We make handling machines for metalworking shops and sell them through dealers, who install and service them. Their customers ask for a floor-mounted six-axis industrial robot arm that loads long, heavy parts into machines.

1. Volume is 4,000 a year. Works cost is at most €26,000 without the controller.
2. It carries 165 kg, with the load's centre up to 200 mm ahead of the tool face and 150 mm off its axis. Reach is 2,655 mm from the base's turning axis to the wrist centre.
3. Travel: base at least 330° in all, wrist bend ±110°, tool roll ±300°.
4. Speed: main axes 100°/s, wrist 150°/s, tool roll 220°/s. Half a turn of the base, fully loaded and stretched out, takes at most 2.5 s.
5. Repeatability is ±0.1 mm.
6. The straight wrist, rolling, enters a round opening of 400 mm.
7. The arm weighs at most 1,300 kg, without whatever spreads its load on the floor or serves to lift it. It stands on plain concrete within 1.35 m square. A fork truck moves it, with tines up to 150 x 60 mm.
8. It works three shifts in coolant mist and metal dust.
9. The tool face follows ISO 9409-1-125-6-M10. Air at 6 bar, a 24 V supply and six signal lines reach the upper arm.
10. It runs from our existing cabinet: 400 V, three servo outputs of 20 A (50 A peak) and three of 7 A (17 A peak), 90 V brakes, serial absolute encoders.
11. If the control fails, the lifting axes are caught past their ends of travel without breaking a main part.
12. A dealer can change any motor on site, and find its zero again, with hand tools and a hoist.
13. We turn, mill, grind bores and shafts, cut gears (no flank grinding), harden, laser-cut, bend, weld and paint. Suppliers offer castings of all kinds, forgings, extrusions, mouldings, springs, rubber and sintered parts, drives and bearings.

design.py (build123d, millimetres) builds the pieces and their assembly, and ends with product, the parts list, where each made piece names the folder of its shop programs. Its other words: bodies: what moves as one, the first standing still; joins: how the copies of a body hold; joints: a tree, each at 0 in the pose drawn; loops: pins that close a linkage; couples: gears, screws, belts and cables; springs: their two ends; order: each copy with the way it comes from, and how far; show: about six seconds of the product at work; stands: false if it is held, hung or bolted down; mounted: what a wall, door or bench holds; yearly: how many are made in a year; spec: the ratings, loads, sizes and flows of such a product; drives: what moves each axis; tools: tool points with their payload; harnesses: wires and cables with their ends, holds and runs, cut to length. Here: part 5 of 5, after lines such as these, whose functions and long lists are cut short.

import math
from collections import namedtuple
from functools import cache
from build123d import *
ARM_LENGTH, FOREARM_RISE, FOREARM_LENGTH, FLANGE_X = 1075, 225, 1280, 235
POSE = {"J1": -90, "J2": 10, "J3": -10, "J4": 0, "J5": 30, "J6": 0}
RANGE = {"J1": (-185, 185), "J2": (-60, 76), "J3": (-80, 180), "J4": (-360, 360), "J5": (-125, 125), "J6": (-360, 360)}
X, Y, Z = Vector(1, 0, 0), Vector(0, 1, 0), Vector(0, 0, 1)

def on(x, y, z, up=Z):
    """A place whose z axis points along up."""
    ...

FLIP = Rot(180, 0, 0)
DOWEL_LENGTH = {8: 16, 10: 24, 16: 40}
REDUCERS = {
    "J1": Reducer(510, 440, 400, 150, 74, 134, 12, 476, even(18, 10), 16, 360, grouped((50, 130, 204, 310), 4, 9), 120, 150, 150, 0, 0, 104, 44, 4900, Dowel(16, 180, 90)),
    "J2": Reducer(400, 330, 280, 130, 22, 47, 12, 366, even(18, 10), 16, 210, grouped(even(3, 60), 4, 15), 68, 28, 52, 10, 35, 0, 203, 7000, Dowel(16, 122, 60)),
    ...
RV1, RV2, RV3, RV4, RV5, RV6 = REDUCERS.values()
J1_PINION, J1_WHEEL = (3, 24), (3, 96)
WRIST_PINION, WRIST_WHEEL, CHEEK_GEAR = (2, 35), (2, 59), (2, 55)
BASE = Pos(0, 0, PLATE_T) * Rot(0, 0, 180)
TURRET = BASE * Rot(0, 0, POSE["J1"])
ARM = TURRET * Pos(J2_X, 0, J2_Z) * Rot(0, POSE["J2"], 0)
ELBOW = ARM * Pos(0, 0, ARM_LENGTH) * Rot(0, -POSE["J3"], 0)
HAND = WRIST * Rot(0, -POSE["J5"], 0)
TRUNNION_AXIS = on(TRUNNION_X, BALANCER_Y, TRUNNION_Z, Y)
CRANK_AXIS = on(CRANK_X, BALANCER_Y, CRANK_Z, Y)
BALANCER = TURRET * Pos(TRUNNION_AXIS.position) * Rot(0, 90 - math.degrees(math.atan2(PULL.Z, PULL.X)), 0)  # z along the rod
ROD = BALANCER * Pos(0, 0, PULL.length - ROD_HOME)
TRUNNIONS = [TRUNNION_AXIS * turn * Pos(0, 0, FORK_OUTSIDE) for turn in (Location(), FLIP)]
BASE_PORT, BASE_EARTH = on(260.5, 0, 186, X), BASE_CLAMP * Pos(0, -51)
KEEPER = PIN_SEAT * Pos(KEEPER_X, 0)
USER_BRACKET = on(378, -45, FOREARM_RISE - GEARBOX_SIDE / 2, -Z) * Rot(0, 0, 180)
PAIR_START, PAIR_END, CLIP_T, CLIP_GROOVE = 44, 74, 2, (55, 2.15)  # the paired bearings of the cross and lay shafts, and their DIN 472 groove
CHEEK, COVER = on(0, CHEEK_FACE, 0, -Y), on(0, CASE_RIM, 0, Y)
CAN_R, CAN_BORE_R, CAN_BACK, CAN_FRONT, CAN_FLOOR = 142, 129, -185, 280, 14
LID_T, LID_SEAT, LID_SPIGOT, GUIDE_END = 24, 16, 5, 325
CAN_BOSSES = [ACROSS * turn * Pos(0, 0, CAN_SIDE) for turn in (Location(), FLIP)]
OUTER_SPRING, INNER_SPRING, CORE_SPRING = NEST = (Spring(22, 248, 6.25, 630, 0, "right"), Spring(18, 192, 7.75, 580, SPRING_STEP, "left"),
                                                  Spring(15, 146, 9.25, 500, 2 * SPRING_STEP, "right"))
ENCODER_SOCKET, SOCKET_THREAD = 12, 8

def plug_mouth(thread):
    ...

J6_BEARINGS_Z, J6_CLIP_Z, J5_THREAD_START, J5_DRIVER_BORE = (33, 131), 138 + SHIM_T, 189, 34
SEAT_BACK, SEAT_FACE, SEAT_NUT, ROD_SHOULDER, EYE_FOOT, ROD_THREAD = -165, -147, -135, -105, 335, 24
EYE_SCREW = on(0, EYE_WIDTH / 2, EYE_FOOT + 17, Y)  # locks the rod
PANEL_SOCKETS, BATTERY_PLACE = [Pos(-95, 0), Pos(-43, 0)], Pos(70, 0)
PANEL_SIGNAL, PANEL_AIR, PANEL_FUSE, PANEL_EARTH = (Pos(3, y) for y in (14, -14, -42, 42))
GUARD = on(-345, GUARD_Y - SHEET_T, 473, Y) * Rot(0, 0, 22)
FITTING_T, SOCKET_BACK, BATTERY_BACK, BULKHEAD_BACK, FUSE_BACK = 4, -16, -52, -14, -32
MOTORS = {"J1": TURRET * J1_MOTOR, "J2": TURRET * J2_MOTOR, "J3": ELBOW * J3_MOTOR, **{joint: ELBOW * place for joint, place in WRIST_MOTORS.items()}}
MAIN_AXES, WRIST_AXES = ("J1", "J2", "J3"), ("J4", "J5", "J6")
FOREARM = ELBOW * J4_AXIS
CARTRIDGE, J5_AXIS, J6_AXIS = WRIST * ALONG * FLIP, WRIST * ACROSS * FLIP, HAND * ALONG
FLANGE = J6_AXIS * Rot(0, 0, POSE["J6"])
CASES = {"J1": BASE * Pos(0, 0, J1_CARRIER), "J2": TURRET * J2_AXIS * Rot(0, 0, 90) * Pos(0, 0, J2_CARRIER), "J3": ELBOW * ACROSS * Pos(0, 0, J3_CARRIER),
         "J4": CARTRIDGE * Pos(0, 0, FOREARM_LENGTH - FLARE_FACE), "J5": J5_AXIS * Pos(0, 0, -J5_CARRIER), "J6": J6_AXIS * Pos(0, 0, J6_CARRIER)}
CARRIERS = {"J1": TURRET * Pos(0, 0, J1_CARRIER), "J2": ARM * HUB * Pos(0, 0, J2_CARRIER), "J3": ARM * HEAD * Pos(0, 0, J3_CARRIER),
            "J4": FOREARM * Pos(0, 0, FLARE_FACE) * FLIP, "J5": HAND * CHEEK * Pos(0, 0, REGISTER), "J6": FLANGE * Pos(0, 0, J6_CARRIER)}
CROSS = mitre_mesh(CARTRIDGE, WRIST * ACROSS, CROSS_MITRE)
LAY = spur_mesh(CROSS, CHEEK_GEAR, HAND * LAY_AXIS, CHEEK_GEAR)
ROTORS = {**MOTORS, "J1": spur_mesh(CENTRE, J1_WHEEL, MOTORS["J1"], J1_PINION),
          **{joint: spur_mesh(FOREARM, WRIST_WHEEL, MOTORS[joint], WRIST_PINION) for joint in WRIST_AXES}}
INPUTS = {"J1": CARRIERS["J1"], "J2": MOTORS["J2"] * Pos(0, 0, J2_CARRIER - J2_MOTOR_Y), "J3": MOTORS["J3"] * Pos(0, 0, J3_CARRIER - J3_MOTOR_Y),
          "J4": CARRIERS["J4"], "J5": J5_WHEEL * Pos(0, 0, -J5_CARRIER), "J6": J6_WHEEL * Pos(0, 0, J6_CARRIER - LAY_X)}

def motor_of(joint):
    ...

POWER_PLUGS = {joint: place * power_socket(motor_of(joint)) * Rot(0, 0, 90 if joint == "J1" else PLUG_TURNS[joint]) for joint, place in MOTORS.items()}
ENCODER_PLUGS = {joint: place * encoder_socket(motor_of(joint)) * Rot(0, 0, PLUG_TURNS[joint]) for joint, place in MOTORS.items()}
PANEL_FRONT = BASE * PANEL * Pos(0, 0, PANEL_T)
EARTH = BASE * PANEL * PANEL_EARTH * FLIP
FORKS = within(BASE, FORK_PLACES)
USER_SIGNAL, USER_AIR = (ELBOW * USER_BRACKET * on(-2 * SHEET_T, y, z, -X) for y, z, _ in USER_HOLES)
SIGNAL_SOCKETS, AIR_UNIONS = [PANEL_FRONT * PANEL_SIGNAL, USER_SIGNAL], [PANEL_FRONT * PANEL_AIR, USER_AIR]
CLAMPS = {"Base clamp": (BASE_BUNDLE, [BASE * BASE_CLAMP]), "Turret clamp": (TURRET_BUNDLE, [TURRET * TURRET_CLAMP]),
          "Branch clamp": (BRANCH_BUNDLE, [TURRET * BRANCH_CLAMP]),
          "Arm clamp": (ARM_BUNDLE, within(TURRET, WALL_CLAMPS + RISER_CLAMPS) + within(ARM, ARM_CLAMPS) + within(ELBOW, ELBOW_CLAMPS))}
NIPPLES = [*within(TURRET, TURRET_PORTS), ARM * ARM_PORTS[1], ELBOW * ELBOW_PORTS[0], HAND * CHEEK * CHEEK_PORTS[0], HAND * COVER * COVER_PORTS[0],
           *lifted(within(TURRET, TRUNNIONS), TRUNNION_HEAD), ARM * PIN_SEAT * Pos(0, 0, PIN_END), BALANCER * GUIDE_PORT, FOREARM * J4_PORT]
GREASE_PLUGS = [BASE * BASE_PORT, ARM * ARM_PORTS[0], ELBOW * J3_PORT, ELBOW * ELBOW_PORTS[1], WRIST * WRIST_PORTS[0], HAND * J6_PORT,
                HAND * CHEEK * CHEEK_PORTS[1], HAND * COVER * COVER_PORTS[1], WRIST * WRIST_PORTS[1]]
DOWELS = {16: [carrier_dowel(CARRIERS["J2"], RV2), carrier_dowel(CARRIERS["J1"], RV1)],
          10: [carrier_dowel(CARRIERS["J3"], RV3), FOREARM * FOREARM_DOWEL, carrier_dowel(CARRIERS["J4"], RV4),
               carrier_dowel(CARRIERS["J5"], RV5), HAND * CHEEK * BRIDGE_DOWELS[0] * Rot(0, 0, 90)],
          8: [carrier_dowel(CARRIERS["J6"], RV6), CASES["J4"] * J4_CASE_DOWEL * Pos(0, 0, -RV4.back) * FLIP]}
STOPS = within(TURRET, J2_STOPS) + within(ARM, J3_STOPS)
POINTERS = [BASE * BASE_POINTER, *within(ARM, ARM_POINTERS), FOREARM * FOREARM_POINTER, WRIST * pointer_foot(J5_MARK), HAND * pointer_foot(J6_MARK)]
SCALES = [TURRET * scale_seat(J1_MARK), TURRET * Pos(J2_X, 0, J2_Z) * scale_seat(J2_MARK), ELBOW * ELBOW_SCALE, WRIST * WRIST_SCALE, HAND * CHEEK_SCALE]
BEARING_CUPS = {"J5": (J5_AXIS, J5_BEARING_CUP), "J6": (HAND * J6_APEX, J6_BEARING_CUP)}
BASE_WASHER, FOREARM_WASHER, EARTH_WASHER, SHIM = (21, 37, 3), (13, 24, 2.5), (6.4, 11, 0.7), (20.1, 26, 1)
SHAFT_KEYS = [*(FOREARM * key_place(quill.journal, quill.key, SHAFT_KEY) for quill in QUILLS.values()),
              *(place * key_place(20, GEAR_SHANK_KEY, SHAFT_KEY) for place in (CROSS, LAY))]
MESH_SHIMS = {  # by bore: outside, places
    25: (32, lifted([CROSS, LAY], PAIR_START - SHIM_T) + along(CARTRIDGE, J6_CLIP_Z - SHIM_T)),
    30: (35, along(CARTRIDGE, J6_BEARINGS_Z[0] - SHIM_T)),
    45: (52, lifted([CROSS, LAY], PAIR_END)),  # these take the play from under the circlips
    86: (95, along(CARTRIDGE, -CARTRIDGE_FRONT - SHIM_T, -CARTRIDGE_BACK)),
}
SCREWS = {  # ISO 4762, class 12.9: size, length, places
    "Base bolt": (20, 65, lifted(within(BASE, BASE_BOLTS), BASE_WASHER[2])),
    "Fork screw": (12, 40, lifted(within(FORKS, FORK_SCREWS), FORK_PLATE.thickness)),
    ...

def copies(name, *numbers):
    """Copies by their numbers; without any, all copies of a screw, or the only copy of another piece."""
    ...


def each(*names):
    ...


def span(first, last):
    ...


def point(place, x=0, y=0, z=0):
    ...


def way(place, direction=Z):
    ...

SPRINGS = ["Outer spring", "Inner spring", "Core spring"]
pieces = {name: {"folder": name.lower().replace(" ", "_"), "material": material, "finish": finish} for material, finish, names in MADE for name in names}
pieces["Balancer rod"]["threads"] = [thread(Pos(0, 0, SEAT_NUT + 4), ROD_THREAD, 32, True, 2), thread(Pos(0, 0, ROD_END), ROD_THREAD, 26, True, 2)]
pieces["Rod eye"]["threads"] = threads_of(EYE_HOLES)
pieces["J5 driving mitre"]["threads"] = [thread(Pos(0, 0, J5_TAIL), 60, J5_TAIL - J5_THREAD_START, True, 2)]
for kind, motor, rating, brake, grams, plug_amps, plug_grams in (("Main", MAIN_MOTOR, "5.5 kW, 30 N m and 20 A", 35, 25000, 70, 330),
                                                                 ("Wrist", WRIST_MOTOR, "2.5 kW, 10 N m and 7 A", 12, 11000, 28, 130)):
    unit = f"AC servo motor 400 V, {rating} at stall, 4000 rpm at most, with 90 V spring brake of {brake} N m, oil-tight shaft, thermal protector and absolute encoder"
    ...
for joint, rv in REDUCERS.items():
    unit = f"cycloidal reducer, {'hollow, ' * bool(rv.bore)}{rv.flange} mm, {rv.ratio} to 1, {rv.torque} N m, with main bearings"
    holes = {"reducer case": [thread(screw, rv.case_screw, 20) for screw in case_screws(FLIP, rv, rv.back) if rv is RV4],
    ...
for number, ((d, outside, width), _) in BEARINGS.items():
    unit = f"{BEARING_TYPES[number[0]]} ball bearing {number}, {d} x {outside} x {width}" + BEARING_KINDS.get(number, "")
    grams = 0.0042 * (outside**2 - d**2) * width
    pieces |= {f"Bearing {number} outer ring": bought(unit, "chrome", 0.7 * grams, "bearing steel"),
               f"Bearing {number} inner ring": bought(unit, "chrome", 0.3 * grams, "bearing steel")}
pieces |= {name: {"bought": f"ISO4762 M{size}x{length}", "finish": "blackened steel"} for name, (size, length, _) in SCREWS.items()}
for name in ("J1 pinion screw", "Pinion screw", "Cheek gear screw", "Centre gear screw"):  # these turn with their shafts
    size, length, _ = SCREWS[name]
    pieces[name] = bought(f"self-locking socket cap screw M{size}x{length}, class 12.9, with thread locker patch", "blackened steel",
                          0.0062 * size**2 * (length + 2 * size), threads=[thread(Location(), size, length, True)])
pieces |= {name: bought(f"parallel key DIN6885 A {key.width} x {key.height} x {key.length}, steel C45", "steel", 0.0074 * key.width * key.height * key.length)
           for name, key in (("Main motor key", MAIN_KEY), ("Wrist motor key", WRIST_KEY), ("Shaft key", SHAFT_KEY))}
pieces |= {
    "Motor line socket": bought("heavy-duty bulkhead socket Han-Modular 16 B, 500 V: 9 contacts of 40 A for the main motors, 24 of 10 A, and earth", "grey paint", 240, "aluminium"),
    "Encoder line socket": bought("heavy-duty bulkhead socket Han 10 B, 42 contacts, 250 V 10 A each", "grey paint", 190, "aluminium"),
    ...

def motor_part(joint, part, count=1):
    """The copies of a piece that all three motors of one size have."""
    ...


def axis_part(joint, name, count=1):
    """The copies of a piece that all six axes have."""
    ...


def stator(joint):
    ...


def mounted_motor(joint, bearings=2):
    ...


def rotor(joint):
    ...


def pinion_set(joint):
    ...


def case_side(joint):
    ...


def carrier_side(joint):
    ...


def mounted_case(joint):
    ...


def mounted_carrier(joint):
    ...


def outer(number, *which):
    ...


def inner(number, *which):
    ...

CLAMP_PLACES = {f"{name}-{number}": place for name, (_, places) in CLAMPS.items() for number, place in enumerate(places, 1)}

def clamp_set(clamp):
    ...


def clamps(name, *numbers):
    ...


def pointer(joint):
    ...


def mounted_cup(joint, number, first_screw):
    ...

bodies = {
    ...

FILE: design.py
    "forearm": [*each("Elbow housing", "Forearm", "Forearm screw", "User bracket", "Bracket screw"), "User socket-2", "Air union-2", *copies("Panel nut", 4, 5),
                *each("Forearm O-ring", "Tube seal", "Root seal", "Tube retainer", "Tube retainer screw"), *copies("Forearm washer", *span(1, 12)), *copies("Dowel 10", 2, 3),
                *mounted_case("J3"), *mounted_carrier("J4"), *mounted_motor("J3"), *mounted_motor("J4"), *mounted_motor("J5", 1), *mounted_motor("J6", 0),
                "Main pilot O-ring-3", *copies("Wrist pilot O-ring", 1, 2, 3), *outer("6813"), *outer("6804"), *copies("Grease nipple", 4, 11), *copies("Grease plug", 3, 4),
                *clamps("Arm clamp", 8, 9), "Zero scale-3", *pointer("J4")],
    "wrist": [*each("Wrist body", "Seal track", "Outer spacer", "Bearing retainer", "Retainer screw", "Bore circlip"), *mounted_case("J4"), *mounted_case("J5"),
              *outer("7012", 1, 2), *outer("7205", 1, 2), *inner("6814"), *copies("Grease plug", 5, 9), "Mesh shim 45-1", *copies("Mesh shim 86", 1, 2),
              *copies("J4 case washer", *span(1, 12)), "Dowel 8-2", *mounted_cup("J5", "3809", 1), "Zero scale-4", *pointer("J5")],
    "hand": [*each("Tilting housing", "Wrist cheek", "Bridge screw", "Gear cover", "Gear cover screw", "Journal seal"), *mounted_carrier("J5"), *mounted_case("J6"),
             *outer("6814"), *outer("7205", 3, 4), "Bore circlip-2", *copies("Grease nipple", 5, 6), *copies("Grease plug", 6, 7, 8),
             *copies("Dowel 10", 4, 5), "Bridge dowel-1", "Mesh shim 45-2", *mounted_cup("J6", "3005", 5), "Zero scale-5", *pointer("J6")],
    "flange": ["Tool flange-1", "Dowel 8-1", *mounted_carrier("J6")],
    "J1 sleeve": each("J1 reducer input", "Centre gear", "Centre gear screw"),
    "J1 rotor": rotor("J1") + pinion_set("J1"),
    "J2 rotor": rotor("J2") + each("J2 reducer input"),
    "J3 rotor": rotor("J3") + each("J3 reducer input"),
    "J4 tube": [*each("J4 tube", "J4 wheel", "J4 reducer input", "J5 tube seal"), *inner("6813"), *outer("6709"), "Shaft key-1"],
    "J4 rotor": rotor("J4") + pinion_set("J4"),
    "J5 input": [*each("J5 reducer input", "J5 driven mitre"), *inner("3809")],
    "J5 tube": [*each("J5 tube", "J5 wheel", "J5 driving mitre", "Inner spacer", "Lock nut"), *inner("7012", 1, 2), *outer("6906"), *outer("6805"), *outer("6904"),
                *outer("6804", 2), *inner("6709"), "J6 shaft seal-1", "Shaft key-2"],
    "J5 rotor": rotor("J5") + pinion_set("J5"),
    "J6 input": [*each("J6 reducer input", "J6 driven mitre"), *inner("3005")],
    "lay shaft": ["Lay shaft-1", "Cheek gear-2", "Cheek gear washer-2", "Cheek gear screw-2", *inner("7205", 3, 4), "Shaft key-5", "Mesh shim 25-2"],
    "cross shaft": ["Cross shaft-1", "Cheek gear-1", "Cheek gear washer-1", "Cheek gear screw-1", *inner("7205", 1, 2), "Shaft key-4", "Mesh shim 25-1"],
    "J6 shaft": [*each("J6 shaft", "J6 wheel", "J6 driving mitre"), *inner("6906"), *inner("6805"), *inner("6904"), *inner("6804", 1, 2), "Shaft key-3",
                 *copies("Shim ring", 1, 2, 3), "Mesh shim 25-3", "Mesh shim 30-1"],
    "J6 rotor": rotor("J6") + pinion_set("J6"),
    "J5 rotor, share of J4": ["Wrist motor bearing-4"],
    "J6 rotor, share of J4": ["Wrist motor bearing-5"],
    "J6 rotor, share of J5": ["Wrist motor bearing-6"],
    "J6 shaft, share of J5": ["Shaft circlip-1"],
}


def hinge(name, parent, place, moves=None):
    limits = {"range": [end - POSE[name] for end in RANGE[name]]} if name in RANGE else {}
    return {"name": name, "type": "hinge", "on": parent, "moves": moves or name, "at": point(place), "axis": way(place), **limits}


J1_STEP, WRIST_STEP = J1_WHEEL[1] / J1_PINION[1], WRIST_WHEEL[1] / WRIST_PINION[1]
TRAIN = [  # shaft, what carries it, its place, what it follows, ratio, the two gears
    ("J1 sleeve", "turret", INPUTS["J1"], "J1", RV1.ratio, "J1 reducer input-1", "J1 reducer crank-1"),
    ("J1 rotor", "turret", ROTORS["J1"], "J1 sleeve", J1_STEP, "J1 pinion-1", "Centre gear-1"),
    ("J2 rotor", "turret", ROTORS["J2"], "J2", RV2.ratio, "J2 reducer input-1", "J2 reducer crank-1"),
    ("J3 rotor", "forearm", ROTORS["J3"], "J3", RV3.ratio, "J3 reducer input-1", "J3 reducer crank-1"),
    ("J4 tube", "forearm", INPUTS["J4"], "J4", RV4.ratio, "J4 reducer input-1", "J4 reducer case-1"),
    ("J4 rotor", "forearm", ROTORS["J4"], "J4 tube", WRIST_STEP, "J4 pinion-1", "J4 wheel-1"),
    ("J5 input", "wrist", INPUTS["J5"], "J5", RV5.ratio, "J5 reducer input-1", "J5 reducer crank-1"),
    ("J5 tube", "wrist", CARTRIDGE * Pos(0, 0, J6_CLIP_Z), "J5 input", -1, "J5 driving mitre-1", "J5 driven mitre-1"),
    ("J5 rotor, share of J4", "forearm", ROTORS["J5"], "J4", -WRIST_STEP, "J5 pinion-1", "J5 wheel-1"),
    ("J5 rotor", "J5 rotor, share of J4", ROTORS["J5"], "J5 tube", WRIST_STEP, "J5 pinion-1", "J5 wheel-1"),
    ("J6 input", "hand", INPUTS["J6"], "J6", RV6.ratio, "J6 reducer input-1", "J6 reducer crank-1"),
    ("lay shaft", "hand", LAY * Pos(0, 0, PAIR_END), "J6 input", -1, "Lay shaft-1", "J6 driven mitre-1"),
    ("cross shaft", "hand", CROSS * Pos(0, 0, PAIR_END), "lay shaft", -1, "Cheek gear-1", "Cheek gear-2"),
    ("J6 shaft, share of J5", "wrist", CARTRIDGE * Pos(0, 0, J6_CLIP_Z), "J5", 1, "J6 driving mitre-1", "Cross shaft-1"),
    ("J6 shaft", "J6 shaft, share of J5", CARTRIDGE * Pos(0, 0, J6_CLIP_Z), "cross shaft", -1, "J6 driving mitre-1", "Cross shaft-1"),
    ("J6 rotor, share of J4", "forearm", ROTORS["J6"], "J4", -WRIST_STEP, "J6 pinion-1", "J6 wheel-1"),
    ("J6 rotor, share of J5", "J6 rotor, share of J4", ROTORS["J6"], "J6 shaft, share of J5", WRIST_STEP, "J6 pinion-1", "J6 wheel-1"),
    ("J6 rotor", "J6 rotor, share of J5", ROTORS["J6"], "J6 shaft", WRIST_STEP, "J6 pinion-1", "J6 wheel-1"),
]
joints = [
    hinge("J1", "base", CARRIERS["J1"], "turret"), hinge("J2", "turret", CARRIERS["J2"], "lower arm"), hinge("J3", "lower arm", CARRIERS["J3"] * FLIP, "forearm"),
    hinge("J4", "forearm", CARRIERS["J4"] * FLIP, "wrist"), hinge("J5", "wrist", CARRIERS["J5"], "hand"), hinge("J6", "hand", CARRIERS["J6"], "flange"),
    hinge("balancer", "turret", TURRET * TRUNNION_AXIS),
    {"name": "balancer rod", "type": "slide", "on": "balancer", "moves": "balancer rod", "at": point(BALANCER, z=CAN_FRONT), "axis": way(BALANCER)},
    *(hinge(name, parent, place) for name, parent, place, *_ in TRAIN),
]
couples = [{"follows": name, "drive": drive, "ratio": ratio, "between": gears, **({"unit": True} if "reducer" in gears[0] else {})}
           for name, _, _, drive, ratio, *gears in TRAIN]

joins = [
    *([f"Fork neck-{k}", f"{other}-{k}", "weld"] for k in (1, 2) for other in ("Fork plate", "Fork pocket")),  # MAG fillet welds of 7 mm, all round
    *([f"Zero scale-{k}", link, "glue"] for k, link in enumerate(each("Turret", "Turret", "Elbow housing", "Wrist body", "Wrist cheek"), 1)),
    *([copy, host + "-1", "press"] for host, pressed in {
        "Base": ["Cable pipe-1"], "Turret": ["Pipe seal-1"], "Balancer case": copies("Trunnion bearing", 1, 2), "Balancer front plate": ["Guide bush-1", "Rod wiper-1"],
        "Rod eye": copies("Eye bearing", 1, 2), "J4 tube": ["J4 wheel-1", *inner("6813"), "J5 tube seal-1"], "J5 tube": ["J5 wheel-1", *inner("6709"), "J6 shaft seal-1"],
        "J6 shaft": ["J6 wheel-1", *inner("6904"), *inner("6804", 1, 2)], "J5 driving mitre": outer("6906") + outer("6805"), "J5 driven mitre": inner("3809"),
        "J6 driven mitre": inner("3005"), "J4 reducer case": ["Dowel 8-2"], "Tilting housing": ["Journal seal-1", *outer("6814"), "Dowel 10-5", "Bridge dowel-1"],
        "Wrist body": ["Seal track-1"], "Forearm": ["Tube seal-1", "Root seal-1"], "Elbow housing": ["Dowel 10-2"], "J1 reducer carrier": ["Dowel 16-2"], "J2 reducer carrier": ["Dowel 16-1"],
        "J3 reducer carrier": ["Dowel 10-1"], "J4 reducer carrier": ["Dowel 10-3"], "J5 reducer carrier": ["Dowel 10-4"], "J6 reducer carrier": ["Dowel 8-1"],
    }.items() for copy in pressed),
]


def fit(what, place=None, travel=60):
    """A step of assembly: what comes in along the place's z axis, or from the other side if the travel is negative."""
    step = {"put": what if isinstance(what, list) else [what] if what[0] == "@" else copies(what)}
    return step | ({"from": way(place, Z * math.copysign(1, travel)), "travel": abs(travel)} if place else {})


def drive_in(name, *numbers):
    _, length, places = SCREWS[name]
    return fit(copies(name, *numbers), places[numbers[0] - 1 if numbers else 0], length + 2)


def drive_in_singly(name, axis, *washer, clear=2):
    """Screws round a neck, each brought in from the side."""
    _, length, places = SCREWS[name]
    return [{"put": copies(piece, k), "path": [way(place, Z * (length + clear)), way(axis, Vector(point(axis.inverse() * place)[:2]))]}
            for k, place in enumerate(places, 1) for piece in (*washer, name)]


def dowel_in(d, number):
    """Pressed while its host lies on the anvil, with its lands square to the line to the pilot."""
    return fit(copies(f"Dowel {d}", number), DOWELS[d][number - 1], DOWEL_LENGTH[d])


def group(name, *steps):
    return {"group": name, "steps": list(steps)}


def bearing(number, which=1):
    return outer(number, which) + inner(number, which)


def key_in(number):
    return fit(copies("Shaft key", number), SHAFT_KEYS[number - 1], 10)


def shim_on(d, number, travel):
    return fit(copies(f"Mesh shim {d}", number), MESH_SHIMS[d][1][number - 1], travel)


def reducer_group(joint, *more):
    seal = [{"put": each(f"{joint} O-ring"), "from": way(CASES[joint], -Z), "travel": REDUCERS[joint].length}] * (joint != "J4")
    return group(f"{joint} reducer", fit(case_side(joint) + carrier_side(joint) + each(f"{joint} reducer input")), *seal, *more)


def motor_steps(joint):
    motor, place = motor_of(joint), MOTORS[joint]
    return [group(f"{joint} motor", fit(stator(joint) + motor_part(joint, "motor bearing", 2) + motor_part(joint, "motor rotor")),
                  *(fit(motor_part(joint, part), place, -50) for part in ("cap O-ring", "encoder cap")),
                  fit(axis_part(joint, "Cap screw", 4), place, -30), fit(motor_part(joint, "pilot O-ring"), place, 90),
                  fit(motor_part(joint, "motor key"), ROTORS[joint] * on(0, 0, 0, X), 15), *(fit([copy], place, 100) for copy in pinion_set(joint))),
            fit(f"@{joint} motor", place, -140), fit(motor_part(joint, "motor screw", 4), place, -2 * motor.flange_t)]


def plug_in(joint):
    return [{"put": plug, "path": [way(places[joint], Z * 10)] + [way(MOTORS[joint], Z * -300)] * (joint == "J6")}
            for plug, places in ((motor_part(joint, "power plug"), POWER_PLUGS), (axis_part(joint, "Encoder plug"), ENCODER_PLUGS))]


def gear_on(number, place):
    return [key_in(3 + number), *(fit(copies(name, number), place, 45) for name in ("Cheek gear", "Cheek gear washer", "Cheek gear screw"))]


def cup_steps(joint, number, first_screw):
    """The mitre is pressed into its bearing against the inner ring; its mesh is tried and shimmed before the reducer goes on."""
    apex, _ = BEARING_CUPS[joint]
    return [group(f"{joint} cup", fit(f"{joint} bearing cup"), fit(bearing(number), apex, -25), fit(f"{joint} snap ring", apex, -10), fit(f"{joint} driven mitre", apex, -60)),
            fit(f"{joint} cup shim", apex), fit(f"@{joint} cup", apex, 70), drive_in("Cup screw", *span(first_screw, first_screw + 3))]


def screwed_on(piece, place, travel):
    """A piece, and then the screws that are listed after it."""
    return [fit(piece[:1], place, 10), fit(piece[1:], place, travel)]


order = [
    fit("Floor plate"), fit("Base", BASE), fit(copies("Base washer", *span(1, 8)), BASE), drive_in("Base bolt"),
    fit("Cable pipe", BASE), reducer_group("J1", dowel_in(16, 2)), fit("@J1 reducer", BASE, 230), drive_in("J1 case screw"),
    fit("Centre gear", BASE, 70), drive_in("Centre gear screw"),
    group("turret", fit("Turret"), fit("Pipe seal", TURRET, -70)), fit("@turret", TURRET, 90),  # on two guide pins in the carrier, which centre its seal over the pipe
    *(drive_in("J1 carrier screw", *span(first, first + 3)) for first in (1, 5, 9, 13)),
    reducer_group("J2", dowel_in(16, 1)), fit("@J2 reducer", CASES["J2"], 110), drive_in("J2 case screw"),
    fit("Lower arm", CASES["J2"]), drive_in("J2 carrier screw"), *motor_steps("J2"),
    *(step for k, cup in enumerate(copies("J2 stop cup", 1, 2) + copies("J3 stop cup", 1, 2)) for step in screwed_on([cup, f"Stop screw-{k + 1}"], STOPS[k], 95)),

    group("front plate", fit("Balancer front plate"), fit("Guide bush", BALANCER, -70), fit("Rod wiper", BALANCER, 15)),
    group("rod", fit("Balancer rod"), fit("Spring seat", ROD, -70), fit("Rod nut", ROD, -40)),
    group("eye", fit("Rod eye"), fit(["Eye bearing-1"], CASES["J2"], -25), fit(["Eye bearing-2"], CASES["J2"], 25)),
    group("balancer", fit("Balancer case"), *(fit(copies("Trunnion bearing", k), BALANCER * CAN_BOSSES[k - 1], 20) for k in (1, 2)),
          fit("@rod", ROD, 460), *(fit(spring, ROD, 520) for spring in SPRINGS), fit("@front plate", ROD, 120),  # closed in a guarded press
          drive_in("Balancer screw"), fit("@eye", ROD, 35), fit("Set screw", ROD * EYE_SCREW, 24)),
    fit("@balancer", ROD, -420),
    *(step for k in (1, 2) for step in (
        group(f"trunnion pin {k}", fit(copies("Trunnion pin", k)), fit(copies("Thrust washer", k), TURRET * TRUNNIONS[k - 1], -25)),
        fit(f"@trunnion pin {k}", TURRET * TRUNNIONS[k - 1], 70), drive_in("Trunnion screw", *span(4 * k - 3, 4 * k)))),
    fit("Rod pin", CASES["J2"], 190), {"put": ["Pin keeper-1"], "path": [way(ARM * KEEPER, X * 7), way(ARM * KEEPER, Z * 70)]}, drive_in("Keeper screw"),
    fit("Balancer cover", ROD, -20), drive_in("Balancer cover screw"),

    reducer_group("J3", dowel_in(10, 1)), group("elbow", fit("Elbow housing"), dowel_in(10, 2), fit("@J3 reducer", CASES["J3"], 130), drive_in("J3 case screw")),
    fit("@elbow", CASES["J3"], -60), drive_in("J3 carrier screw"), *motor_steps("J3"),
    group("J6 shaft", fit("J6 shaft"), fit(bearing("6904"), FOREARM, -50), *(fit(copies("Shim ring", k), FOREARM, -40) for k in (3, 2)),
          key_in(3), fit("J6 wheel", FOREARM, -40), fit("Shim ring", FOREARM, -15), fit(bearing("6804"), FOREARM, -15)),
    group("J5 tube", fit("J5 tube"), key_in(2), fit("J5 wheel", FOREARM, -35)),
    group("forearm", fit("Forearm"), fit("Forearm O-ring", FOREARM, -15), fit("Root seal", FOREARM, -25),
          fit("J4 tube", FOREARM, 660),  # from the front, so that only its track passes the root seal's lip
          fit(bearing("6813"), FOREARM, -50), fit("Tube retainer", FOREARM, -45), drive_in("Tube retainer screw"),
          fit("Tube seal", FOREARM, 100), key_in(1), fit("J4 wheel", FOREARM, -40),  # bearing and wheel are pressed against the tube's front end
          # Each front bearing is pressed on while the rear end of its shaft is still free for the anvil.
          fit("@J5 tube", FOREARM, -740), fit(bearing("6709"), FOREARM, 130), fit("J5 tube seal", FOREARM, 130),
          fit("@J6 shaft", FOREARM, -770), fit(bearing("6804", 2), FOREARM), fit("J6 shaft seal", FOREARM)),
    fit("@forearm", FOREARM, 140), *drive_in_singly("Forearm screw", FOREARM, "Forearm washer"),
    reducer_group("J4", dowel_in(10, 3), dowel_in(8, 2)), fit("@J4 reducer", FOREARM, 150), drive_in("J4 carrier screw"),

    group("J6 pinion shaft", fit("J6 driving mitre"), shim_on(30, 1, 140)),
    group("cartridge", fit("J5 driving mitre"), fit(bearing("6906"), CARTRIDGE, -25), fit(bearing("6805"), CARTRIDGE, 80), fit("@J6 pinion shaft", CARTRIDGE, -160), shim_on(25, 3, 75),
          fit("Shaft circlip", CARTRIDGE, 70), fit(bearing("7012"), CARTRIDGE, 130), fit("Inner spacer", CARTRIDGE, 110), fit("Outer spacer", CARTRIDGE, 110),
          fit(bearing("7012", 2), CARTRIDGE, 40), fit("Lock nut", CARTRIDGE, 20)),
    group("cross shaft", fit("Cross shaft"), shim_on(25, 1, 70)),
    group("wrist body", fit("Wrist body"), fit("Seal track", CROSS, 35), fit(bearing("7205"), CROSS, 45),
          fit(bearing("7205", 2), CROSS, 30), shim_on(45, 1, 15), fit("Bore circlip", CROSS, 15),
          fit("@cross shaft", CROSS, -210), shim_on(86, 1, 140), fit("@cartridge", CARTRIDGE, 200), shim_on(86, 2, 25),
          fit("Bearing retainer", CARTRIDGE, 25), drive_in("Retainer screw")),
    fit("@wrist body", FOREARM, 70), *drive_in_singly("J4 case screw", FOREARM, "J4 case washer"),
    *cup_steps("J5", "3809", 1), reducer_group("J5", dowel_in(10, 4)), fit("@J5 reducer", J5_AXIS, 70), drive_in("J5 case screw"),
    group("lay shaft", fit("Lay shaft"), shim_on(25, 2, 70), fit(bearing("7205", 3), LAY, 70), fit(bearing("7205", 4), LAY, 55)),
    group("tilting housing", fit("Tilting housing"), dowel_in(10, 5), fit("Bridge dowel", HAND * CHEEK, DOWEL_LENGTH[10]),
          fit(bearing("6814"), CROSS, -25), fit("Journal seal", CROSS, -15), fit("@lay shaft", LAY, 110),
          shim_on(45, 2, 45), fit(["Bore circlip-2"], LAY, 45)),
    {"put": ["@tilting housing"], "path": [way(HAND, Y * 52), way(HAND, X * 200)]},
    fit("Wrist cheek", J5_AXIS, 20), drive_in("J5 carrier screw"), drive_in("Bridge screw"),
    *gear_on(1, CROSS), *gear_on(2, LAY), fit("Gear cover", CROSS, 20), drive_in("Gear cover screw"),
    *cup_steps("J6", "3005", 5), reducer_group("J6", dowel_in(8, 1)), fit("@J6 reducer", J6_AXIS), drive_in("J6 case screw"),
    fit("Tool flange", J6_AXIS, 20), drive_in("J6 carrier screw"),
    *(fit(copies(name, k), place, 10) for name, places in (("Grease nipple", NIPPLES), ("Grease plug", GREASE_PLUGS)) for k, place in enumerate(places, 1)),
    *(step for joint in WRIST_AXES for step in motor_steps(joint)),

    group("user bracket", fit("User bracket"), fit(["User socket-2", "Air union-2"], USER_AIR, 20), fit(copies("Panel nut", 4, 5), USER_AIR, -15)),
    fit("@user bracket", ELBOW * USER_BRACKET, 20), drive_in("Bracket screw"),
    group("panel", fit("Connector panel"), fit(each("Motor line socket", "Encoder line socket", "Battery case", "Battery fuse", "User socket", "Air union"), PANEL_FRONT),
          drive_in("Earth screw"), fit("Earth lock washer", PANEL_FRONT, 20), fit("Earth nut", PANEL_FRONT, 20),
          fit(copies("Panel nut", 1, 2, 3), PANEL_FRONT, -15), drive_in("Fitting screw", *span(1, 12))),
    *(step for joint in MOTORS if joint != "J1" for step in plug_in(joint)),
    fit(["Earth lock washer-2"], BASE * BASE_EARTH, 180), fit("Base earth screw", BASE * BASE_EARTH, 180),  # through the panel's opening, as is the base clamp
    *(step for clamp, place in CLAMP_PLACES.items() for step in screwed_on(clamp_set(clamp), place, 32)),
    *motor_steps("J1"), *plug_in("J1"),  # last of the motors: it stands in front of the clamps on the turret's wall
    *(step for joint, place in zip(MOTORS, POINTERS) for step in screwed_on(pointer(joint), place, 15)),
    *(fit(copies("Zero scale", k), place, 10) for k, place in enumerate(SCALES, 1)),
    fit("@panel", PANEL_FRONT), drive_in("Panel screw"), fit("Cable guard", TURRET * GUARD, -15), drive_in("Guard screw"),
    fit(copies("Cell", 1, 2, 3, 4), PANEL_FRONT, 70), fit("Battery lid", PANEL_FRONT, 10), drive_in("Fitting screw", 13),
    *(step for k, fork in enumerate(FORKS, 1) for step in (
        group(f"fork pocket {k}", fit(copies("Fork plate", k)), fit(copies("Fork neck", k), fork), fit(copies("Fork pocket", k), fork)),
        fit(f"@fork pocket {k}", fork), drive_in("Fork screw", *span(4 * k - 3, 4 * k)))),
]

# ---------------------------------------------------------------- harness
# All rails come from the controller's cabinet, which is left out; its two-channel stop chain cuts the servo power and drops the brakes.
#   U, V, W     six-axis servo amplifier, 400 V; J1 to J3 20 A (50 A peak), J4 to J6 7 A (17 A peak)    power socket, single cores in a sleeve to each motor
#   brakes      the amplifier's brake outputs, 90 V, 0.6 A each                                         two more cores in the same sleeve
#   earth       the power socket's earth terminal                                                       spliced to the six motors, the panel and the base
#   encoders    the amplifier's serial inputs, 5 V, 0.3 A each                                          signal socket, one screened cable to each
#   screens     the cabinet's earth plate, through the encoder line's screens                           a drain wire from each screen to a pin of its own
#   backup      four D cells in the base, 6 V, 1 mA each, through a 0.5 A fuse                          spliced to a pair in each encoder's cable
#   user lines  the controller's tool inputs and outputs, 24 V, 1 A; shop air, 6 bar                    from the panel to the elbow's bracket
# At 1.5 N m/A the motors give their torque, and 4000 rpm on 400 V.
# Through J1 two sleeved bundles rise free for 0.62 m, from the base's floor to their clamps high on the turret's wall: 300 degrees a metre at the ends of the range.
def mouth(on_copy, by, place, **more):
    return {"on": on_copy, "by": by, "at": point(place), "out": way(place), **more}


def behind(place, depth):
    return place * Pos(0, 0, depth) * FLIP


def clamped(name, number):
    bundle, places = CLAMPS[name]
    return {"by": f"{name}-{number}", "at": point(places[number - 1], z=bundle / 2), "along": way(places[number - 1], X)}


def run(start, length, frame, corners, end, cover=None):
    return {"via": [start, length, *(point(frame, *corner) for corner in corners), end], **({"cover": cover} if cover else {})}


def in_line(by, x, y, z):
    return {"by": by, "at": point(BASE, x, y, z), "along": way(BASE, X)}


EARTH_PIN = 34
ends = {"power": mouth("Motor line socket-1", "mould", behind(PANEL_FRONT * PANEL_SOCKETS[0], SOCKET_BACK), amps=40, mm2=10),
        "signal": mouth("Encoder line socket-1", "mould", behind(PANEL_FRONT * PANEL_SOCKETS[1], SOCKET_BACK)),
        "battery": mouth("Battery case-1", "lead", behind(PANEL_FRONT * BATTERY_PLACE, BATTERY_BACK)),
        "earth": mouth("Earth screw-1", "ring M6", EARTH * on(0, 0, 0, -X), row=way(EARTH)),
        "base earth": mouth("Base earth screw-1", "ring M6", BASE * BASE_EARTH * on(0, 0, EARTH_WASHER[2], X), row=way(BASE * BASE_EARTH)),
        "fuse": mouth("Battery fuse-1", "solder", behind(PANEL_FRONT * PANEL_FUSE, FUSE_BACK), row=way(PANEL_FRONT, X), pitch=6),
        "PE": in_line("splice", -385, 95, 88), "BAT-": in_line("splice", -400, 10, 62), "BAT+": in_line("splice", -370, 10, 62), "jackets": in_line("strip", -412, 43, 88)}
for k, side in enumerate(("in", "out")):
    ends[f"user {side}"] = mouth(f"User socket-{k + 1}", "mould", behind(SIGNAL_SOCKETS[k], BULKHEAD_BACK))
    ends[f"air {side}"] = mouth(f"Air union-{k + 1}", "fitting", behind(AIR_UNIONS[k], BULKHEAD_BACK))

SCREEN_PIN = 37  # the first of six; at a motor the braid is clamped all round in the plug's shell, as the user cable's is in both its sockets
COLOURS = ("white 0.34 mm2", "brown 0.34 mm2", *(f"{colour} 0.14 mm2" for colour in ("green", "yellow", "grey", "pink", "blue", "red")))  # DIN 47100, in twisted pairs
cables = [{"kind": "PU hose 8x5", "d": 8, "from": "air in", "to": "air out"},
          {"kind": "8x0.14 screened robot cable", "d": 5.6, "from": "user in", "to": "user out",
           "cores": [[net, str(pin), str(pin), COLOURS[pin - 1], 0.2 if pin > 2 else 1]
                     for pin, net in enumerate(("USER 0V", "USER 24V", "RI1", "RI2", "RI3", "RO1", "RO2", "RO3"), 1)]}]
wires = [["CELLS+", "battery.1", "fuse.1", "0.5 mm2 red", 0.006], ["BAT+", "fuse.2", "BAT+.1", "0.5 mm2 red", 0.006], ["BAT-", "battery.2", "BAT-.1", "0.5 mm2 black", 0.006],
         *(["PE", "PE.1", end, "8 mm2 flex green-yellow"] for end in (f"power.{EARTH_PIN}", "earth.1", "base earth.1"))]
for k, joint in enumerate(MOTORS):
    size, (section, amps) = motor_of(joint).socket, (8, 20) if joint in MAIN_AXES else (1.5, 7)
    power, signal, keyed = f"{joint} power", f"{joint} signal", "axis number on a sleeve, and the cable's length"
    ends[power] = mouth(motor_part(joint, "motor case")[0], f"M{size} 6", POWER_PLUGS[joint] * plug_mouth(size), drawn=motor_part(joint, "power plug")[0], keyed=keyed)
    ends[signal] = mouth(motor_part(joint, "motor encoder")[0], "M12 8", ENCODER_PLUGS[joint] * plug_mouth(ENCODER_SOCKET), drawn=f"Encoder plug-{k + 1}", keyed=keyed)
    wires += [[f"{joint} {phase}", f"power.{3 * k + n}", f"{power}.{pin}", f"{section} mm2 flex 600 V {colour}", amps]
              for n, (phase, pin, colour) in enumerate((("U", 1, "brown"), ("V", 2, "black"), ("W", 6, "grey")), 1)]
    wires += [[f"{joint} {lead}", f"power.{3 * len(MOTORS) + 2 * k + n}", f"{power}.{pin}", f"0.5 mm2 flex 600 V {colour}", 0.6]
              for n, (lead, pin, colour) in enumerate((("BK+", 4, "red"), ("BK-", 5, "white")), 1)]
    wires.append(["PE", "PE.1", f"{power}.3", f"{section} mm2 flex 600 V green-yellow"])
    cores = [[net, str(6 * k + pin), str(pin), COLOURS[pin - 1], load] for pin, (net, load) in enumerate(
        ((f"{joint} 0V", 0.3), (f"{joint} 5V", 0.3), (f"{joint} DATA+", 0.01), (f"{joint} DATA-", 0.01), ("BAT-", 0.001), ("BAT+", 0.001)), 1)]
    cores.append([f"{joint} SCREEN", str(SCREEN_PIN + k), "8", "black 0.14 mm2", 0])
    cables.append({"kind": "7x0.14 screened robot cable", "d": 5.6, "from": "jackets", "to": signal, "cores": cores})
    wires += [[net, f"{net}.1" if net in ends else f"signal.{core}", f"jackets.{core}", colour, load] for net, core, _, colour, load in cores]

harness = {
    "name": "Arm harness", "after": "Encoder plug-6", "ends": ends, "cables": cables, "wires": wires,
    "holds": {"cells": {"at": point(BASE, -365, -35, 60), "along": way(BASE, X)}, "backup": {"at": point(BASE, -432, 43, 88), "along": way(BASE, X)},
              "base": clamped("Base clamp", 1), "turret": clamped("Turret clamp", 1), "branch": clamped("Branch clamp", 1),
              **{name: clamped("Arm clamp", k) for k, name in enumerate(("wall 1", "wall 2", "riser 1", "riser 2", "arm 1", "arm 2", "arm 3", "elbow 1", "elbow 2"), 1)}},
    "runs": [
        run("power", 75, BASE, [], "PE"), run("signal", 25, BASE, [], "backup", "twisted"), run("backup", 20, BASE, [], "jackets", "twisted"),
        run("backup", 60, BASE, [], "BAT-"), run("BAT-", 30, BASE, [], "BAT+"),
        # These four have the slack that lets the panel be drawn out and the base clamp be reached.
        run("PE", 480, BASE, [(-300, 75, 45), (-235, 85, 65), (-270, 125, 120), (-345, 105, 125), (-338, 30, 92)], "base", "ties"),
        run("jackets", 545, BASE, [(-280, 40, 35), (-225, 90, 30), (-290, 130, 35), (-350, 75, 50), (-336, 20, 78)], "base", "ties"),
        run("user in", 310, BASE, [(-390, 30, 135), (-350, 80, 135), (-325, 40, 100)], "base"), run("air in", 310, BASE, [(-390, 30, 40), (-350, 80, 35), (-325, 40, 70)], "base"),
        run("battery", 80, BASE, [], "cells"), run("fuse", 90, BASE, [], "cells"), run("cells", 75, BASE, [(-345, -12, 60)], "BAT+"),
        run("earth", 150, BASE, [(-430, 70, 130)], "PE"), run("base earth", 305, BASE, [(-330, 80, 145), (-420, 120, 135)], "PE"),
        run("base", 1315, BASE, [(-290, -118, 95), (-100, -175, 35), (80, -145, 22), (90, -50, 35), (0, -20, 130), (-10, -20, 300), (-20, -22, 430), (-35, -30, 560)],
            "turret", "sleeve"),
        run("base", 1250, BASE, [(-290, -112, 70), (-100, -135, 30), (55, -100, 22), (70, 0, 40), (0, 18, 130), (-8, 18, 300), (-16, 24, 430), (-36, 48, 560)],
            "wall 1", "sleeve"),
        run("turret", 570, TURRET, [(5, -60, 725), (-60, -78, 690), (-112, -68, 570), (-142, -112, 508)], "J1 power", "conduit 16"),
        run("turret", 380, TURRET, [(5, -62, 715), (-60, -82, 680), (-110, -82, 610), (-138, -110, 610)], "J1 signal"),
        run("turret", 335, TURRET, [(36, -70, 725), (44, -100, 670), (50, -85, 580)], "branch", "sleeve"),
        run("branch", 210, TURRET, [(200, -110, 550)], "J2 power", "braid"), run("branch", 295, TURRET, [(200, -130, 540)], "J2 signal"),
        run("wall 1", 285, TURRET, [(-102, -36, 725), (-152, -28, 660)], "wall 2", "sleeve"),
        run("wall 2", 560, TURRET, [(-185, -32, 470), (-232, -15, 410), (-232, 70, 385), (-185, 200, 388)], "riser 1", "sleeve"),
        run("riser 1", 260, TURRET, [(-10, 320, 392)], "riser 2", "grey sleeve"),
        run("riser 2", 610, TURRET, [(240, 395, 450), (290, 400, 670)], "arm 1", "grey sleeve"),
        run("arm 1", 405, ARM, [], "arm 2", "grey sleeve"), run("arm 2", 318, ARM, [], "arm 3", "grey sleeve"),
        run("arm 3", 790, ELBOW, [(-60, 298, -30), (-95, 305, 90), (-40, 302, 190), (85, 270, 230), (195, 190, 215)], "elbow 1", "grey sleeve"),
        run("elbow 1", 200, ELBOW, [], "elbow 2", "sleeve"),
        run("elbow 1", 375, ELBOW, [(150, 18, 190), (60, 5, 185), (35, 50, 195)], "J6 power", "conduit 10"),
        run("elbow 1", 375, ELBOW, [(150, 22, 215), (50, 0, 215), (20, 45, 212)], "J6 signal"),
        run("elbow 2", 355, ELBOW, [(180, -30, -70)], "J3 power", "conduit 16"), run("elbow 2", 425, ELBOW, [(170, -60, -80)], "J3 signal"),
        run("elbow 2", 315, ELBOW, [(180, -65, 0)], "J4 power", "conduit 10"), run("elbow 2", 325, ELBOW, [(155, -65, 5)], "J4 signal"),
        run("elbow 2", 470, ELBOW, [(230, -65, 0), (240, -155, 130)], "J5 power", "conduit 10"), run("elbow 2", 470, ELBOW, [(210, -65, 5), (205, -150, 130)], "J5 signal"),
        run("elbow 2", 250, ELBOW, [(260, -30, -10)], "user out"), run("elbow 2", 240, ELBOW, [(265, 0, 0)], "air out"),
    ],
}

# Rated torque is the motor's, times the gearing, less 15% on the main axes and 20% on the wrist; on J6 the reducer's rating is lower, and holds.
# Peaks are about 2.5 times as much. The balancer takes up to 5400 N m off J2, and leaves it 4500 at most with the payload at the flange.
DRIVES = {"J1": (4400, 11000, 130), "J2": (5100, 12500, 115), "J3": (4700, 11700, 125), "J4": (1000, 2500, 180), "J5": (1000, 2500, 180), "J6": (490, 1200, 260)}

product = {
    "name": "Six-axis industrial robot, 165 kg payload",
    "yearly": 4000,
    "pieces": pieces, "bodies": bodies, "joins": joins, "joints": joints, "couples": couples, "order": order, "harnesses": [harness],
    "loops": [{"between": ["balancer rod", "lower arm"], "at": point(ARM * CRANK_AXIS), "axis": way(ARM * CRANK_AXIS)}],
    "springs": [{"copy": copy, "from": ["balancer", point(BALANCER, z=CAN_FRONT - LID_SPIGOT - spring.step)],
                 "to": ["balancer rod", point(ROD, z=SEAT_FACE + spring.step)]} for copy, spring in zip(each(*SPRINGS), NEST)],
    "drives": [{"joint": joint, "by": motor_part(joint, "motor stator") + motor_part(joint, "motor rotor"), "rated": rated, "peak": peak, "speed": speed, "brake": True,
                **{"J5": {"with": "J4"}, "J6": {"with": "J5"}}.get(joint, {})} for joint, (rated, peak, speed) in DRIVES.items()],
    "tools": [{"on": "Tool flange-1", "at": point(FLANGE, z=FLANGE_X), "payload_kg": 165}],
    "show": [{"move": {"J2": 14, "J3": 16, "J5": -12}, "seconds": 1},
             {"move": {"J2": -25, "J3": 5, "J5": -40}, "seconds": 1.2},
             {"move": {"J1": 100, "J2": -10, "J3": 10, "J4": 90, "J5": -80, "J6": -90}, "seconds": 1.3},
             {"move": {"J1": 190, "J2": 30, "J3": 15, "J4": 0, "J5": -85, "J6": 90}, "seconds": 1.5},
             {"move": {"J1": 0, "J2": 0, "J3": 0, "J4": 0, "J5": 0, "J6": 0}, "seconds": 2.4}],
    "stands": False, "mounted": ["Floor plate-1"],
    # 1090 kg of robot, 360 of floor plate and 12 of fork pockets
    "spec": {"grams": 1462000, "mates": [["Tool flange-1", "PCD 125"]],
             "flows": [{"of": "air", "bar": 6, "in": point(AIR_UNIONS[0]), "out": point(AIR_UNIONS[1]), "bore": 4}]},
}
